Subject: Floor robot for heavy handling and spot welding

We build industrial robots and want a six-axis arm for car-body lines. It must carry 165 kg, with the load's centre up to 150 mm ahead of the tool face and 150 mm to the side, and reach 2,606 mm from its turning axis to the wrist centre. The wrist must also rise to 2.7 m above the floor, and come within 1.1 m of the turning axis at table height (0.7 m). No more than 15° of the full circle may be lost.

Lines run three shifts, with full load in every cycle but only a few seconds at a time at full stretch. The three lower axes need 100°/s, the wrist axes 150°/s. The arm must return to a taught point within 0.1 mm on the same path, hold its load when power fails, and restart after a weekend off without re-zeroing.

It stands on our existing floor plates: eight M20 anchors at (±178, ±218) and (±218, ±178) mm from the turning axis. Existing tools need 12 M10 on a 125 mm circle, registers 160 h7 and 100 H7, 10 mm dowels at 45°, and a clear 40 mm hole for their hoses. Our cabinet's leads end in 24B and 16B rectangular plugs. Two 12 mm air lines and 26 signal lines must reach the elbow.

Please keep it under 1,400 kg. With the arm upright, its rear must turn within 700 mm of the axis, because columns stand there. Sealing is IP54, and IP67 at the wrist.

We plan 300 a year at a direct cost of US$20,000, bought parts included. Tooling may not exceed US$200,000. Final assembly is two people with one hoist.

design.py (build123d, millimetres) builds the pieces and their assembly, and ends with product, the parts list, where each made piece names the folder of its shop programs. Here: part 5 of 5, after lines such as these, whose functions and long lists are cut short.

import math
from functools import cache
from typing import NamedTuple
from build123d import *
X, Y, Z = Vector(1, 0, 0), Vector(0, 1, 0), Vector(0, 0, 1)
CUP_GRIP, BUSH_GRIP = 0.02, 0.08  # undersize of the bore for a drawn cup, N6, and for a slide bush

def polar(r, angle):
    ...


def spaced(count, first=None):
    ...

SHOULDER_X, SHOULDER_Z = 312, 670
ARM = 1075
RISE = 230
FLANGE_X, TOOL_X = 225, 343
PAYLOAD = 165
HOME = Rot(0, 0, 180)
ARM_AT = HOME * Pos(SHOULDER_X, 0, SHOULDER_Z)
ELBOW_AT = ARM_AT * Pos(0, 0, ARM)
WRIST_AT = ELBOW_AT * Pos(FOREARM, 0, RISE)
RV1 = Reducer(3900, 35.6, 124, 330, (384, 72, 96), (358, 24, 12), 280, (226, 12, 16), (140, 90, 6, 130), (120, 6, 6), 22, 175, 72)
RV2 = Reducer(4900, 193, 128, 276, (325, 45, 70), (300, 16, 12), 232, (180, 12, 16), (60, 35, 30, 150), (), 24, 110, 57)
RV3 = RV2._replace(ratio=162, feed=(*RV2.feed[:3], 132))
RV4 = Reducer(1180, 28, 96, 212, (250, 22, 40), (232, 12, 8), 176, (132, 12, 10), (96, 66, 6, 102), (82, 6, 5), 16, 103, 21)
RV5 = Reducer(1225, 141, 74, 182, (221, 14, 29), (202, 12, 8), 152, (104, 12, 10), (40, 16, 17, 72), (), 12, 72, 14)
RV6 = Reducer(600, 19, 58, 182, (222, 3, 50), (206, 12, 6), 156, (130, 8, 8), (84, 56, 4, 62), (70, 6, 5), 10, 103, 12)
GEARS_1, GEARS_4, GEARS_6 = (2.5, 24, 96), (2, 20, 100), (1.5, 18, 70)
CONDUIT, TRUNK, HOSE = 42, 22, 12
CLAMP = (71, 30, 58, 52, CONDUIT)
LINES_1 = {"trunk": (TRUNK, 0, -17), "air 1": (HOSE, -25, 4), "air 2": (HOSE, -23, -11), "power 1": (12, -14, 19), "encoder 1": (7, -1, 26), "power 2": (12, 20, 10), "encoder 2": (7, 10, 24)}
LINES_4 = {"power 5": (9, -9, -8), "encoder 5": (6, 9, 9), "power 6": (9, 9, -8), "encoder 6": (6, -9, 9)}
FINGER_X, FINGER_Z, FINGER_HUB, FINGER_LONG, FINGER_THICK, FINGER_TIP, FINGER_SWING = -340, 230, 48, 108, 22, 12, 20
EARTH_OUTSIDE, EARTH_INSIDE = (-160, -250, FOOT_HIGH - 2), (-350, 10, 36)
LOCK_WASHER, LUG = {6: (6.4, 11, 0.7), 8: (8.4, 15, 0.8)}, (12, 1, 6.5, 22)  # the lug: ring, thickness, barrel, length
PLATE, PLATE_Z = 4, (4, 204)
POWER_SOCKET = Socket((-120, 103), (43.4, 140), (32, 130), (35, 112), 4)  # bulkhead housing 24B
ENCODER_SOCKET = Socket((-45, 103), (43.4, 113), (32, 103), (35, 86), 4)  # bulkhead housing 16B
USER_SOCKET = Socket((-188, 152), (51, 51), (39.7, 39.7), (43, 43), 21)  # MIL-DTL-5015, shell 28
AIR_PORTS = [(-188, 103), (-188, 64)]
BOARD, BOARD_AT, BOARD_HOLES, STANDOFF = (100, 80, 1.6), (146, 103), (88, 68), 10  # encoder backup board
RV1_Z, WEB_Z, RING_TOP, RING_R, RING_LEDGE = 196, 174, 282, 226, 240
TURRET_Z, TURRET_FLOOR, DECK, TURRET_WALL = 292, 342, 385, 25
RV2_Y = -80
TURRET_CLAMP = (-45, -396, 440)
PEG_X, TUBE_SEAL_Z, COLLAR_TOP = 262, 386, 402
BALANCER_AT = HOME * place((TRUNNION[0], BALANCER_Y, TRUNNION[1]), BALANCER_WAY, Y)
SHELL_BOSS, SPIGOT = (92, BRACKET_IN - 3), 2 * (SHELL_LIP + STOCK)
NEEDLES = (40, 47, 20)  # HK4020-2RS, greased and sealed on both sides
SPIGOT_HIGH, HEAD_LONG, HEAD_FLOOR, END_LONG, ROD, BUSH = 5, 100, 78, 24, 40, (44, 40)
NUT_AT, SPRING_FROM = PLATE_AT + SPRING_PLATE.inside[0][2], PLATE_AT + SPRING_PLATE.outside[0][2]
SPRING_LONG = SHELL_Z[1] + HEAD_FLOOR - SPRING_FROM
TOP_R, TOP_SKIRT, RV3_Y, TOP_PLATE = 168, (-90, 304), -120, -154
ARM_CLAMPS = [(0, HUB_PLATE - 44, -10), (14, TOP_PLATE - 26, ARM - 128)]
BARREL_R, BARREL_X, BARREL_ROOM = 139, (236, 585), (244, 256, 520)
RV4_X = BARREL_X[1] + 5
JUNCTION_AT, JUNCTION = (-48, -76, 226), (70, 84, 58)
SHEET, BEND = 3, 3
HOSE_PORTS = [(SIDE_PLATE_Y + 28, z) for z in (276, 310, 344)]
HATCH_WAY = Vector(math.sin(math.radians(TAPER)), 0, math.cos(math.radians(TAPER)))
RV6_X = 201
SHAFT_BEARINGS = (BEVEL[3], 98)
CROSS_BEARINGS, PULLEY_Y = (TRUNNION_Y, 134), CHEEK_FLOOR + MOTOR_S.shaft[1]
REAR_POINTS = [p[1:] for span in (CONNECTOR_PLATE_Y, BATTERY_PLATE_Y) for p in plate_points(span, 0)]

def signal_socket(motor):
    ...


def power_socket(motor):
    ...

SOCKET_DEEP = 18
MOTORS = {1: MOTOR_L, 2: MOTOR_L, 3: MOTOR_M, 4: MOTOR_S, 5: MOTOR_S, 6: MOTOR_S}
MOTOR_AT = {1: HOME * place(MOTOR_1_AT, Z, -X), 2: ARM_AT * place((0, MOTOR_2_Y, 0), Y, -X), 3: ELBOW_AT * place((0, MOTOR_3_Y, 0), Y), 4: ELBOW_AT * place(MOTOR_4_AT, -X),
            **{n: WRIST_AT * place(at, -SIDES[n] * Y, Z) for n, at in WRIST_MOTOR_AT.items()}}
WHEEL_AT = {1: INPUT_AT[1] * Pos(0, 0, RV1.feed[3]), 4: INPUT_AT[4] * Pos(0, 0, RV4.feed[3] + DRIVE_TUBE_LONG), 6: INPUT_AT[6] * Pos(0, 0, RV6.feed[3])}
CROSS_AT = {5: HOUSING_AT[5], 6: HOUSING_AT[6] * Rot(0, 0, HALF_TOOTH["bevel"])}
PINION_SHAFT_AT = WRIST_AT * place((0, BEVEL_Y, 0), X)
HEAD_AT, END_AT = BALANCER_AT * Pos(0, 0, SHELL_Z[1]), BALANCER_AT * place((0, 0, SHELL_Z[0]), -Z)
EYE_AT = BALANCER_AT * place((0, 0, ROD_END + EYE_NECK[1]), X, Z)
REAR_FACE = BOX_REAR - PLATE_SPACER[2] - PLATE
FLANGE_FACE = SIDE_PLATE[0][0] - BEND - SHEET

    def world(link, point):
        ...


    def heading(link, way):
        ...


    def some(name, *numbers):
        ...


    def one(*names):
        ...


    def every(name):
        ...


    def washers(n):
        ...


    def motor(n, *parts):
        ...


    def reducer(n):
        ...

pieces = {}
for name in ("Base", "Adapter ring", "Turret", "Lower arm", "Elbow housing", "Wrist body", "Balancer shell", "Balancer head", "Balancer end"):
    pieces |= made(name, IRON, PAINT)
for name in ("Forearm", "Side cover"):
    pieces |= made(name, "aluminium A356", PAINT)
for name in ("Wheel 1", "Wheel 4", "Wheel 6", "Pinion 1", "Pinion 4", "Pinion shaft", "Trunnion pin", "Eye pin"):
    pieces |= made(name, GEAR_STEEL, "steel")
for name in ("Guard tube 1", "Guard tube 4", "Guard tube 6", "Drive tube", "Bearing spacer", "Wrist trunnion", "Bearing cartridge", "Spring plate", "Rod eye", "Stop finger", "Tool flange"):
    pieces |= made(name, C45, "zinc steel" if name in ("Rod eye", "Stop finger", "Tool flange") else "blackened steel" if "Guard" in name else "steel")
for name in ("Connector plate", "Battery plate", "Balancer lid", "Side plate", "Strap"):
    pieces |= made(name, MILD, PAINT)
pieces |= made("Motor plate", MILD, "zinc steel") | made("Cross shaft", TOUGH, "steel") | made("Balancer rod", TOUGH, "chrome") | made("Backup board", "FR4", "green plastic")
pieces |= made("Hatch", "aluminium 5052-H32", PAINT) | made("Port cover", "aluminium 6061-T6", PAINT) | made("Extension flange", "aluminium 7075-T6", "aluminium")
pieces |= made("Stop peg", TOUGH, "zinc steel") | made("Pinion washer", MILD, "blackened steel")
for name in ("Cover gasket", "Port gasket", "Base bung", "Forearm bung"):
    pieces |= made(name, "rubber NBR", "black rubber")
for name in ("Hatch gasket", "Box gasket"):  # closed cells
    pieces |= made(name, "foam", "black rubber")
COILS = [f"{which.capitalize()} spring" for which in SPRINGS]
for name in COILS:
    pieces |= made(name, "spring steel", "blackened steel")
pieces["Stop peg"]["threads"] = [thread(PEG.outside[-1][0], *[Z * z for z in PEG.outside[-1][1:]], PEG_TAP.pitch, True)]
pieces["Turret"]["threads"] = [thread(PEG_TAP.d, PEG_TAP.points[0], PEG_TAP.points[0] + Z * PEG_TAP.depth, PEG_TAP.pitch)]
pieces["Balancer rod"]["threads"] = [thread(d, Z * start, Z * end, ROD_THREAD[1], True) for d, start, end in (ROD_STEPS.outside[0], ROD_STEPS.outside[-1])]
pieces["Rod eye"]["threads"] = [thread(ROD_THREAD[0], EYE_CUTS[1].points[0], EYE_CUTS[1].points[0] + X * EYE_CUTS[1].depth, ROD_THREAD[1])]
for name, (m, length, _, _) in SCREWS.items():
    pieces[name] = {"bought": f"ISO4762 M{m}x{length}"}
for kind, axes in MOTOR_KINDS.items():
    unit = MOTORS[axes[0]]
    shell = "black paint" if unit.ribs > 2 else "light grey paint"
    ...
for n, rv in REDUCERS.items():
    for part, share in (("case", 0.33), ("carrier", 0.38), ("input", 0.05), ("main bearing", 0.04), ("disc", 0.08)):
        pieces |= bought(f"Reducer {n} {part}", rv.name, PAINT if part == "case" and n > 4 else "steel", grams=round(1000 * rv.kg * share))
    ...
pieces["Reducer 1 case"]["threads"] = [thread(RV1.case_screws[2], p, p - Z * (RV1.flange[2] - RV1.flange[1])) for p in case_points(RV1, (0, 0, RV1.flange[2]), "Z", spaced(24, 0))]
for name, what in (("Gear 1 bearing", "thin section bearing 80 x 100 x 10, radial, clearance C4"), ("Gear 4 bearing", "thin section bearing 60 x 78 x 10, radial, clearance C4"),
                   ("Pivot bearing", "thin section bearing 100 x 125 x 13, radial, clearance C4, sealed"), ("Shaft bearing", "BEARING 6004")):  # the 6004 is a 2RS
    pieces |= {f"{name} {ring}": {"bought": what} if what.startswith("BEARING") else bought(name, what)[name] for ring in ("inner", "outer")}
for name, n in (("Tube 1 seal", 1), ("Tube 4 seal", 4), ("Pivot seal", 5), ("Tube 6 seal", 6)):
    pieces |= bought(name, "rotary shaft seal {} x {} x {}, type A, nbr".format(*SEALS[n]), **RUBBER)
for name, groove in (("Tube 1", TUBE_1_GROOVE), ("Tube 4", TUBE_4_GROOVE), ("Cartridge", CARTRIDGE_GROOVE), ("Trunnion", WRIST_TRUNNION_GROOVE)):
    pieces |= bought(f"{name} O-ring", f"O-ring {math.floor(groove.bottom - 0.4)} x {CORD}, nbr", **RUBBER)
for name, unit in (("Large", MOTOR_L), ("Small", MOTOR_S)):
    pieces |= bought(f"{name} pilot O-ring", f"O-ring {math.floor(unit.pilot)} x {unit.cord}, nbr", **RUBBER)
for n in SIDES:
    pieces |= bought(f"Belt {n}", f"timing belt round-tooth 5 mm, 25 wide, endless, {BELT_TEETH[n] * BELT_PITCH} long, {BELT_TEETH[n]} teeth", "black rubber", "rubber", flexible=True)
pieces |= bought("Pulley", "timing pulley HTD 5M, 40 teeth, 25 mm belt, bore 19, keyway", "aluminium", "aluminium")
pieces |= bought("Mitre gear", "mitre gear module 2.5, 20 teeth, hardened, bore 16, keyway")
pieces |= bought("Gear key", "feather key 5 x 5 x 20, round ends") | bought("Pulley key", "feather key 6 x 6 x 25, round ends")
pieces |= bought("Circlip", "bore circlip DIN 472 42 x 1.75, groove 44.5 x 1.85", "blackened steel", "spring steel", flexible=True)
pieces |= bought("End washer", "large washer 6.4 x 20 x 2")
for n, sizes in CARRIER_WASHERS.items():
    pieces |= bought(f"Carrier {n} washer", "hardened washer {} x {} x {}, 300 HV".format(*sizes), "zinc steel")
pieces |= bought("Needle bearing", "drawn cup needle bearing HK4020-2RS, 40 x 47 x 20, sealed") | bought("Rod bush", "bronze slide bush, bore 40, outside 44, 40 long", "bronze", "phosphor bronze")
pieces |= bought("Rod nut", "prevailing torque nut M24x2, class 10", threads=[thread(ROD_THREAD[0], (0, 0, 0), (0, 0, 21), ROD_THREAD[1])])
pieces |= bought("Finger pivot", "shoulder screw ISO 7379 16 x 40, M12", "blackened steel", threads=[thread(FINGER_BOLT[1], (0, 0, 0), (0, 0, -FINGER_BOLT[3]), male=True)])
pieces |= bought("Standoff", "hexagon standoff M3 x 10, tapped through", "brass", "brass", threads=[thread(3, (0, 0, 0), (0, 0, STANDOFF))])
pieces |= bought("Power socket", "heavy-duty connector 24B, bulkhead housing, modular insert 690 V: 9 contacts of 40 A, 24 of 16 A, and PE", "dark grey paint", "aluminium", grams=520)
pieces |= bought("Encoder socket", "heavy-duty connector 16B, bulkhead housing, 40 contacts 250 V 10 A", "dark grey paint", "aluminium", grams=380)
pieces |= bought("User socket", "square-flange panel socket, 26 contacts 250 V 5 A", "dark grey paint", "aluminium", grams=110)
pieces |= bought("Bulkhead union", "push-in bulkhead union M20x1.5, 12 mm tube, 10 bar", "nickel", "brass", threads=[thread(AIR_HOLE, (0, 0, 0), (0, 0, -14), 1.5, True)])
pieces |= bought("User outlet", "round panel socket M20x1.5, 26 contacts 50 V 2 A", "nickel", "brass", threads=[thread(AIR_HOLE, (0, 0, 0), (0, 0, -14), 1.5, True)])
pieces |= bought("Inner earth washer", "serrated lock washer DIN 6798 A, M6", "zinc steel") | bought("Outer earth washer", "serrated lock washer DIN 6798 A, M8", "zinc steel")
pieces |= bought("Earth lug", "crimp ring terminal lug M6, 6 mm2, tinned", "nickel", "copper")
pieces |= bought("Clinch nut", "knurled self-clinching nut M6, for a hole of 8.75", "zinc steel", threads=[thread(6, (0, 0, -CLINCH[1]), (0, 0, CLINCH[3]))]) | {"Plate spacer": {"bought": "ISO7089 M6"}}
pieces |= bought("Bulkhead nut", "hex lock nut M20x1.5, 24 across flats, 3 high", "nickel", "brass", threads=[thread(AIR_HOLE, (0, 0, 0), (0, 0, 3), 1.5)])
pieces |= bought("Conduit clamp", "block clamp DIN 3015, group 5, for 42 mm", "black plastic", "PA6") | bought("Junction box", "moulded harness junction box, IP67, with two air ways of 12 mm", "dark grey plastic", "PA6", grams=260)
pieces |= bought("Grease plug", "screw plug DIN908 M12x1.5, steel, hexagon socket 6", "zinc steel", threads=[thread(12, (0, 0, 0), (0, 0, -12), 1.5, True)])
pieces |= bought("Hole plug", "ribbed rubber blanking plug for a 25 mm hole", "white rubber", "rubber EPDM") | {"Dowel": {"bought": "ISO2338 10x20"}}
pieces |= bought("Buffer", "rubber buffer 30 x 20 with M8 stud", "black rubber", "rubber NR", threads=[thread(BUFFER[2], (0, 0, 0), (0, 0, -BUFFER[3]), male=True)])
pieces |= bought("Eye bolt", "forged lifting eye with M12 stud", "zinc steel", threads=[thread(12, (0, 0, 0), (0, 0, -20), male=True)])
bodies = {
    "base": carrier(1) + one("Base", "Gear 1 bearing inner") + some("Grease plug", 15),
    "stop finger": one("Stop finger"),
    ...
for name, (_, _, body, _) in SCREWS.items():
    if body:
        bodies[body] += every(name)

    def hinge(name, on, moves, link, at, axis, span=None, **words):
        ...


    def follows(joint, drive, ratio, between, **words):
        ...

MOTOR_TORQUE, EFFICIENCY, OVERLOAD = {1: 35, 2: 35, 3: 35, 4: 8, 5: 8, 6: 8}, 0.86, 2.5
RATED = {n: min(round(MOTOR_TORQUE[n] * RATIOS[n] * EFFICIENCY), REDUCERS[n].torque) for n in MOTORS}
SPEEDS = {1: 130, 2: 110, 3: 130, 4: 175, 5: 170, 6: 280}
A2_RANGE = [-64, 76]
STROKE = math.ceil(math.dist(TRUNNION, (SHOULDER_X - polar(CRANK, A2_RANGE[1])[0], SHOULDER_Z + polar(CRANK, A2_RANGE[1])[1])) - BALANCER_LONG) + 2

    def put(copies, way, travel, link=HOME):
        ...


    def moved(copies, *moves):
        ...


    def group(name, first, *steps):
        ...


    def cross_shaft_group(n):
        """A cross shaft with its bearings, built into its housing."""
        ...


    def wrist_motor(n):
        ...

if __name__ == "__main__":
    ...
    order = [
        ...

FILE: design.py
        group("gear 6", reducer(6), put("Wheel 6-1", -X, 40), put(every("Wheel 6 screw"), -X, 40)),
        group("wrist", "Wrist body-1", moved("Mitre gear-2", -X * 28, Y * 90), put("@pinion", X, 150), put("Circlip-3", X, 60), moved("End washer-7", -X * 16, Y * 70), moved("Shaft screw-6", -X * 22, Y * 70), put("Grease plug-9", -X, 70), put("Grease plug-10", Y, 170), put("Grease plug-11", -Z, 30),
              put("Grease plug-12", -Z, 70), put("Grease plug-13", Y, 170), put("Grease plug-14", Z, 30),
              put("Tube 6 seal-1", X, 60), put("@gear 6", X, 60), put(every("Case 6 screw"), X, 80), put(reducer(5), -Y, 90), put(every("Case 5 screw"), -Y, 60)),
        put("@wrist", X, 260), put(washers(5), -Y, 80), put(every("Carrier 5 screw"), -Y, 80),
        *cross_shaft_group(5), put("@housing 5", -Y, 100), put(every("Cartridge screw"), -Y, 70),
        # A stepped sleeve presses the pivot bearing's outer ring and the trunnion in together, against a horseshoe anvil behind the cheek's boss
        *cross_shaft_group(6), put("@housing 6", Y, 110), put(every("Wrist trunnion screw"), Y, 90),
        *wrist_motor(5), *wrist_motor(6),
        *[step for k, way in ((1, -Y), (2, Y)) for step in (put(f"Cover gasket-{k}", way, 50), put(f"Side cover-{k}", way, 50), put(every("Cover screw")[12 * k - 12:12 * k], way, 60))],
        put("Hatch gasket-1", HATCH_WAY, 40), put("Hatch-1", HATCH_WAY, 40), put(every("Hatch screw"), HATCH_WAY, 40),
        put("Tool flange-1", X, 40), put(every("Flange screw"), X, 50), put("Guard tube 6-1", X, 140), put("Dowel-1", X, 30), put("Extension flange-1", X, 40),
        *[moved(every("Extension screw")[2 * k:2 * k + 2], X * 31, Vector(0, *polar(80, turn))) for k, turn in enumerate(spaced(4, 0))],
        put(some("Conduit clamp", 1, 2, 3), -Y, 260), put(every("Turret clamp screw") + every("Arm clamp screw"), -Y, 300),
        group("connector plate", "Connector plate-1", put(one("Power socket", "Encoder socket", "User socket") + some("Bulkhead union", 1, 2), -X, 50), put(every("Socket screw"), -X, 60), put(some("Bulkhead nut", 1, 2), X, 40)),
        group("battery plate", "Battery plate-1", put(some("Standoff", 1, 2, 3, 4), X, 20), put(every("Standoff screw"), -X, 20), put("Backup board-1", X, 30), put(every("Board screw"), X, 40)),
        put("Box gasket-1", -X, 30), put(some("Plate spacer", *range(1, len(REAR_POINTS) + 1)), -X, 30), put("@connector plate", -X, 60), put("@battery plate", -X, 60), put(every("Rear plate screw"), -X, 70),
    ]

    def cable(d, *stations, finish="dark grey rubber"):
        """Runs through stations (body, link, point), with a bend of 3.2 diameters at each corner. A station that gives its own heading ends a run: the span from it to the next is free."""
        through, radius = [], 3.2 * d
        spots = [(link * Pos(Vector(point))).position for _, link, point, *_ in stations]
        for k, (body, link, _, *fixed) in enumerate(stations):
            back, ahead = (spots[k] - spots[k - 1]).normalized() if k else None, (spots[k + 1] - spots[k]).normalized() if k + 1 < len(spots) else None
            if fixed or back is None or ahead is None or back.get_angle(ahead) < 1:
                marks = [(spots[k], Vector(heading(link, fixed[0])).normalized() if fixed else ahead if back is None else back)]
            else:
                half = math.radians(back.get_angle(ahead)) / 2
                reach, inward = radius * math.tan(half), (ahead - back).normalized()
                marks = [(spots[k] - back * reach, back), (spots[k] + inward * radius * (1 / math.cos(half) - 1), (back + ahead).normalized()), (spots[k] + ahead * reach, ahead)]
            through += [[body, [round(v, 1) for v in point], [round(v, 3) for v in way]] for point, way in marks]
        return {"d": d, "finish": finish, "through": through}

    def run(body, link, *points):
        return [(body, link, *(p if isinstance(p, tuple) and isinstance(p[0], (tuple, Vector)) else (p,))) for p in points]

    def into(n, body, socket, lead):
        return run(body, MOTOR_AT[n], socket(MOTORS[n]) + X * lead, socket(MOTORS[n]))

    def up_axis_1(line, z, *start):
        """From the rear plate along the base at height z, and up the guard tube."""
        _, x, y = LINES_1[line]
        return run("base", HOME, *start, (x, y, z), (x, y, WEB_Z + 20)) + run("turret", HOME, (x, y, COLLAR_TOP))

    def feeder(line, socket, high, z, top, *on):
        d, x, y = LINES_1[line]
        return cable(d, *up_axis_1(line, z, (INLET, socket.at[0], high), (INLET + 45, socket.at[0], high), (-235, y * 2, z)), *run("turret", HOME, (x, y, top)), *on)

    def air(line, port, z, way_in, x, s):
        return cable(HOSE, *up_axis_1(line, z, (UNION_END, *port), (UNION_END + 40, *port), *way_in),
                     *run("turret", HOME, (*LINES_1[line][1:], 446), (x, -46, 446), (x, -150, 378), (x, -262, 400), (x + 14, CONDUIT_Y[0] + 9.5, TURRET_CLAMP[2] + s * 6.2), (CONDUIT_X, CONDUIT_Y[0] + 9.5, TURRET_CLAMP[2] + s * 6.2)), finish="white plastic")

    def through_axis_4(line, out, *on):
        d, y, z = LINES_4[line]
        return cable(d, *run("elbow", ELBOW_AT, (JUNCTION_AT[0] + out, LEFT_FACE, 249 + z), (JUNCTION_AT[0] + out, y, 249 + z), (150, y, RISE + z), (BARREL_X[0], y, RISE + z)), *run("forearm", WRIST_AT, (-640, y, z), (-600, y, z), (-572, y, z)), *on)

    def conduit(aside, *first):
        return (run("turret", HOME, *first, ((CONDUIT_X + CLAMP[1], CONDUIT_Y[0] - aside, TURRET_CLAMP[2]), X), SLACK_2)
                + run("arm", ARM_AT, ((0, CONDUIT_Y[1], -30), Z), (0, CONDUIT_Y[1], 120), (85, -225, 400), (ARM_CLAMPS[1][0], CONDUIT_Y[2], 800), ((ARM_CLAMPS[1][0], CONDUIT_Y[2], ARM_CLAMPS[1][2] + 18), Z), ((0, -285, ARM + 40), Vector(0, -0.6, 1)))
                + run("elbow", ELBOW_AT, ((JUNCTION_AT[0], -190, GLAND_Z), Y), (JUNCTION_AT[0], JUNCTION_AT[1] - JUNCTION[1] / 2 - 12, GLAND_Z)))

    INLET, UNION_END, LUG_X = REAR_FACE + SOCKET_DEEP, REAR_FACE + 22, EARTH_INSIDE[0] - 4
    CONDUIT_X, CONDUIT_Y = TURRET_CLAMP[0] - CLAMP[1] / 2, [at[1] - CLAMP[2] / 2 for at in (TURRET_CLAMP, *ARM_CLAMPS)]
    SLACK_2 = ((275, -360, 360), Vector(1, 1, 0.2))  # the belly of the loop that the arm takes up as it leans back: place, heading
    LEFT_FACE, GLAND_Z = JUNCTION_AT[1] + JUNCTION[1] / 2, JUNCTION_AT[2] + JUNCTION[2] / 2
    # Supply, all from the cabinet through the rear plate; the cabinet has the fuses, and its stop circuit drops the drives and the brakes:
    #   power socket: six three-phase motor feeds from a 560 V bus (axes 1 to 3: 21 A, 52 A at peak, 4 x 2.5 mm2; axes 4 to 6: 7.5 A, 19 A at peak, 4 x 1 mm2), each with a 24 V 1 A brake pair
    #   earth: from the power socket to the inner earth screw, and through each motor's cable to its link; the outer earth screw takes the site's bond
    #   encoder socket: 5 V 0.15 A and a serial pair for each encoder; the backup board adds 3.6 V through its diodes and resistors
    #   motors 1 and 2: a power and an encoder cable each, up the guard tube
    #   motors 3 to 6 and the user's 26 lines: one trunk, which two tails join behind the plate, to the junction box; from there their own cables
    #   in the trunk, where four motor feeds warm each other, that of axis 3 is 4 x 6 mm2; all cores are rated for 90 C
    #   air, 10 bar: two hoses from the rear plate to the side plate. From the turret's clamp to the junction box they lie with the trunk in the conduit, and aren't drawn there
    #   the two water hoses that a welding gun needs are left out
    cables = [
        cable(TRUNK, *up_axis_1("trunk", 70, (INLET, -120, 70), (INLET + 40, -120, 70), (-235, -17, 70)),
              *conduit(6.5, (0, -17, 495), (-186, -44, 495), (-186, -170, 378), (-186, -262, 400), (-165, CONDUIT_Y[0] - 6.5, TURRET_CLAMP[2]), (CONDUIT_X, CONDUIT_Y[0] - 6.5, TURRET_CLAMP[2]))),
        air("air 1", AIR_PORTS[0], 122, [(-250, -62, 120), (-120, -5, 122)], -160, 1),
        air("air 2", AIR_PORTS[1], 100, [(-250, -66, 80), (-120, -45, 100)], -146, -1),
        cable(CONDUIT, *conduit(0, (CONDUIT_X, CONDUIT_Y[0], TURRET_CLAMP[2]))),
        feeder("power 1", POWER_SOCKET, 118, 112, 480, *run("turret", HOME, (-205, 60, 490), (-205, 150, 585)), *into(1, "turret", power_socket, 0)[1:]),
        feeder("encoder 1", ENCODER_SOCKET, 130, 128, 450, *run("turret", HOME, (-108, 45, 500), (-108, 100, 678), (-108, 150, 678)), *into(1, "turret", signal_socket, 0)[1:]),
        feeder("power 2", POWER_SOCKET, 145, 96, 470, *run("turret", HOME, (101, 32, 550), (101, 32, SHOULDER_Z), (101, 251, SHOULDER_Z)), *into(2, "turret", power_socket, 0)[1:]),
        feeder("encoder 2", ENCODER_SOCKET, 105, 82, 450, *run("turret", HOME, (86, 34, 570), (86, 34, SHOULDER_Z), (86, 262, SHOULDER_Z), (190, 344, SHOULDER_Z)), *into(2, "turret", signal_socket, 0)[1:]),
        cable(7, *run("base", HOME, (INLET, *USER_SOCKET.at), (INLET + 24, *USER_SOCKET.at), (INLET + 24, -121, 70))),
        cable(7, *run("base", HOME, (INLET, -45, 70), (INLET + 24, -45, 70), (INLET + 24, -118, 70))),
        cable(5, *run("base", HOME, (INLET, -120, 52), (LUG_X, -120, 52), (LUG_X, -50, EARTH_INSIDE[2]), (LUG_X, EARTH_INSIDE[1] - LUG[3], EARTH_INSIDE[2])), finish="green plastic"),
        cable(7, *run("base", HOME, (REAR_FACE + PLATE + STANDOFF + 12, 104, 103), (-330, 104, 103), (-330, -45, 88), (INLET, -45, 88))),
        *[cable(d, *run("elbow", ELBOW_AT, (JUNCTION_AT[0] + out, LEFT_FACE, low), (JUNCTION_AT[0] + out, 110, low), (70, y + SHEET, z), (FLANGE_FACE - 20, y + SHEET, z)), finish=finish)
          for (d, out, low, finish), (y, z) in zip(((HOSE, -7, 236, "white plastic"), (HOSE, -7, 249, "white plastic"), (7, -18, 275, "dark grey rubber")), HOSE_PORTS)],
        cable(12, *run("elbow", ELBOW_AT, (JUNCTION_AT[0] - 22, LEFT_FACE, 238), (JUNCTION_AT[0] - 22, 50, 238), (-30, 150, 100), (90, 193, 100), (178, 193, 100), (178, 193, 0)), *into(3, "elbow", power_socket, 0)[1:]),
        cable(7, *run("elbow", ELBOW_AT, (JUNCTION_AT[0] - 22, LEFT_FACE, 258), (JUNCTION_AT[0] - 22, 56, 258), (-46, 165, 96), (60, 286, 96), (100, 286, 60), (100, 286, 0)), *into(3, "elbow", signal_socket, 0)[1:]),
        cable(9, *run("elbow", ELBOW_AT, (JUNCTION_AT[0] - 6, LEFT_FACE, 264), (JUNCTION_AT[0] - 6, 60, 264), (111, 60, 326)), *into(4, "elbow", power_socket, 0)[1:]),
        cable(6, *run("elbow", ELBOW_AT, (JUNCTION_AT[0] + 6, LEFT_FACE, 267), (JUNCTION_AT[0] + 6, 20, 267), (14.3, 20, 326)), *into(4, "elbow", signal_socket, 0)[1:]),
        through_axis_4("power 5", 22, *run("forearm", WRIST_AT, (-510, -13, 85)), *into(5, "forearm", power_socket, 42)),
        through_axis_4("encoder 5", 10, *run("forearm", WRIST_AT, (-510, 84, 65)), *into(5, "forearm", signal_socket, 44)),
        through_axis_4("power 6", 8, *run("forearm", WRIST_AT, (-500, 30, 85)), *into(6, "forearm", power_socket, 42)),
        through_axis_4("encoder 6", 24, *run("forearm", WRIST_AT, (-510, -84, 65)), *into(6, "forearm", signal_socket, 44)),
    ]

    product = {
        "name": "CRP-RH26-165 six-axis robot",
        "yearly": 300,
        "pieces": pieces,
        "bodies": bodies,
        "joins": [[a, b, "press"] for a, b in (
            ("Gear 1 bearing outer-1", "Wheel 1-1"), ("Gear 1 bearing inner-1", "Guard tube 1-1"), ("Gear 4 bearing outer-1", "Wheel 4-1"), ("Gear 4 bearing inner-1", "Guard tube 4-1"),
            ("Pivot bearing outer-1", "Forearm-1"), ("Pivot bearing inner-1", "Wrist trunnion-1"), ("Tube 1 seal-1", "Turret-1"), ("Tube 4 seal-1", "Forearm-1"), ("Pivot seal-1", "Forearm-1"), ("Tube 6 seal-1", "Wrist body-1"),
            ("Base bung-1", "Guard tube 1-1"), ("Forearm bung-1", "Forearm-1"), *[(f"Clinch nut-{k}", "Side plate-1") for k in (1, 2)],
            ("Rod bush-1", "Balancer head-1"), ("Guard tube 6-1", "Tool flange-1"), *[(f"Needle bearing-{k}", "Balancer shell-1" if k < 3 else "Rod eye-1") for k in (1, 2, 3, 4)],
            *[(f"Hole plug-{k}", "Lower arm-1") for k in (1, 2, 3, 4)], ("Dowel-1", "Tool flange-1"),
            *[(f"Shaft bearing inner-{k}", shaft) for k, shaft in enumerate(("Cross shaft-1", "Cross shaft-1", "Cross shaft-2", "Cross shaft-2", "Pinion shaft-1", "Pinion shaft-1"), 1)])],

        "joints": [
            hinge("A1", "base", "turret", HOME, (0, 0, TURRET_Z), Z, [-175, 175]),
            hinge("A2", "turret", "arm", ARM_AT, (0, RV2_Y, 0), Y, A2_RANGE),
            hinge("A3", "arm", "elbow", ELBOW_AT, (0, RV3_Y, 0), -Y, [-70, 95]),
            hinge("A4", "elbow", "forearm", ELBOW_AT, (RV4_X, 0, RISE), X, [-200, 200]),
            hinge("A5", "forearm", "wrist", WRIST_AT, (0, 0, 0), Y, [-120, 120]),
            hinge("A6", "wrist", "flange", WRIST_AT, (RV6_X, 0, 0), X, [-210, 210]),
            hinge("stop finger", "base", "stop finger", HOME, (FINGER_X, 0, FINGER_Z), Z, [-FINGER_SWING, FINGER_SWING]),
            hinge("balancer", "turret", "balancer", BALANCER_AT, (0, 0, 0), X, [-30, 30]),
            {"name": "balancer rod", "type": "slide", "on": "balancer", "moves": "balancer rod", "at": world(HEAD_AT, (0, 0, HEAD_LONG)), "axis": heading(BALANCER_AT, Z), "range": [-3, STROKE]},
            hinge("centre gear 1", "turret", "centre gear 1", WHEEL_AT[1], (0, 0, 0), Z),
            hinge("centre gear 4", "elbow", "centre gear 4", WHEEL_AT[4], (0, 0, 0), Z),
            hinge("centre gear 6", "wrist", "centre gear 6", WHEEL_AT[6], (0, 0, 0), -Z),
            hinge("cross shaft 5", "wrist", "cross shaft 5", CROSS_AT[5], (0, 0, CROSS_BEARINGS[1]), -Z),
            hinge("cross shaft 6", "wrist", "cross shaft 6", CROSS_AT[6], (0, 0, CROSS_BEARINGS[1]), Z),
            hinge("pinion shaft", "wrist", "pinion shaft", PINION_SHAFT_AT, (0, 0, SHAFT_BEARINGS[1]), Z),
            *[hinge(f"rotor {n}", on, f"rotor {n}", MOTOR_AT[n], (0, 0, 0), -Z if n == 6 else Z) for n, on in zip(MOTORS, ("turret", "turret", "elbow", "elbow", "forearm", "forearm"))],
        ],
        "loops": [{"between": ["balancer rod", "arm"], "at": world(EYE_AT, (0, 0, 0)), "axis": heading(HOME, Y)}],
        "couples": [
            follows("centre gear 1", "A1", RV1.ratio, one("Reducer 1 input", "Reducer 1 carrier"), unit=True),
            follows("rotor 1", "centre gear 1", -GEARS_1[2] / GEARS_1[1], one("Pinion 1", "Wheel 1")),
            follows("rotor 2", "A2", RV2.ratio, one("Reducer 2 input", "Reducer 2 carrier"), unit=True),
            follows("rotor 3", "A3", RV3.ratio, one("Reducer 3 input", "Reducer 3 carrier"), unit=True),
            follows("centre gear 4", "A4", RV4.ratio, one("Reducer 4 input", "Reducer 4 carrier"), unit=True),
            follows("rotor 4", "centre gear 4", -GEARS_4[2] / GEARS_4[1], one("Pinion 4", "Wheel 4")),
            follows("cross shaft 5", "A5", RV5.ratio - 1, one("Reducer 5 input", "Reducer 5 carrier"), unit=True),
            {"follows": "rotor 5", "drive": "cross shaft 5", "between": some("Pulley", 1, 2), "belt": "Belt 5-1"},
            follows("centre gear 6", "A6", -RV6.ratio, one("Reducer 6 input", "Reducer 6 carrier"), unit=True),
            follows("pinion shaft", "centre gear 6", -GEARS_6[2] / GEARS_6[1], one("Pinion shaft", "Wheel 6")),
            follows("cross shaft 6", "pinion shaft", -1, some("Mitre gear", 1, 2)),
            {"follows": "rotor 6", "drive": "cross shaft 6", "between": some("Pulley", 3, 4), "belt": "Belt 6-1"},  # motor 6 also turns once with each turn of axis 5
        ],
        "followers": [{"joint": "stop finger", "between": one("Stop finger", "Stop peg"), "pushed": True}],
        "springs": [{"copy": copy, "from": ["balancer rod", world(BALANCER_AT, (0, 0, SPRING_FROM))], "to": ["balancer", world(BALANCER_AT, (0, 0, SPRING_FROM + SPRING_LONG))]} for copy in one(*COILS)],
        "drives": [{"joint": f"A{n}", "by": motor(n, "stator", "rotor"), "rated": RATED[n], "peak": round(RATED[n] * OVERLOAD),
                    "speed": SPEEDS[n], "brake": True, **({"with": "A5"} if n == 6 else {})} for n in MOTORS],
        "tools": [{"on": "Extension flange-1", "at": world(WRIST_AT, (TOOL_X, 0, 0)), "payload_kg": PAYLOAD}],
        "tolerances": {  # the needle bearings' bores, 47 N6, are drawn at the middle of their band
            "Balancer shell": {"features": [{"at": [s * (SHELL_BOSS[1] - NEEDLES[2]), 0, 0], "d": NEEDLES[1] - CUP_GRIP, "size": "JS6"} for s in (-1, 1)]},
            "Rod eye": {"features": [{"at": [0, 0, 0], "size": "JS6"}]}},
        "cables": cables,
        "order": order,
        "show": [
            {"move": {"A1": 50, "A2": 35, "A3": -15, "A5": 40}, "seconds": 1.2},
            {"move": {"A2": 50, "A3": -5, "A5": 35, "A6": 90}, "seconds": 0.7},
            {"move": {"A1": 0, "A2": -25, "A3": 25, "A4": 90, "A5": -60, "A6": 0}, "seconds": 1.3},
            {"move": {"A1": -70, "A2": 30, "A3": 10, "A4": 0, "A5": 70, "A6": -140}, "seconds": 1.3},
            {"move": {"A2": 45, "A3": 0, "A5": 45}, "seconds": 0.5},
            {"move": {"A1": 0, "A2": 0, "A3": 0, "A4": 0, "A5": 0, "A6": 0}, "seconds": 1.2},
        ],
        "stands": False,
        "mounted": ["Base-1"],
        "spec": {"grams": 1270000, "ip": 54, "mates": [["Extension flange-1", "PCD 125"]],  # the wrist's gear rooms are IP67
                 "loads": [{"on": "Extension flange-1", "newtons": round(PAYLOAD * 9.81), "way": [0, 0, -1], "at": world(WRIST_AT, (TOOL_X, 0, 0))}]},
    }
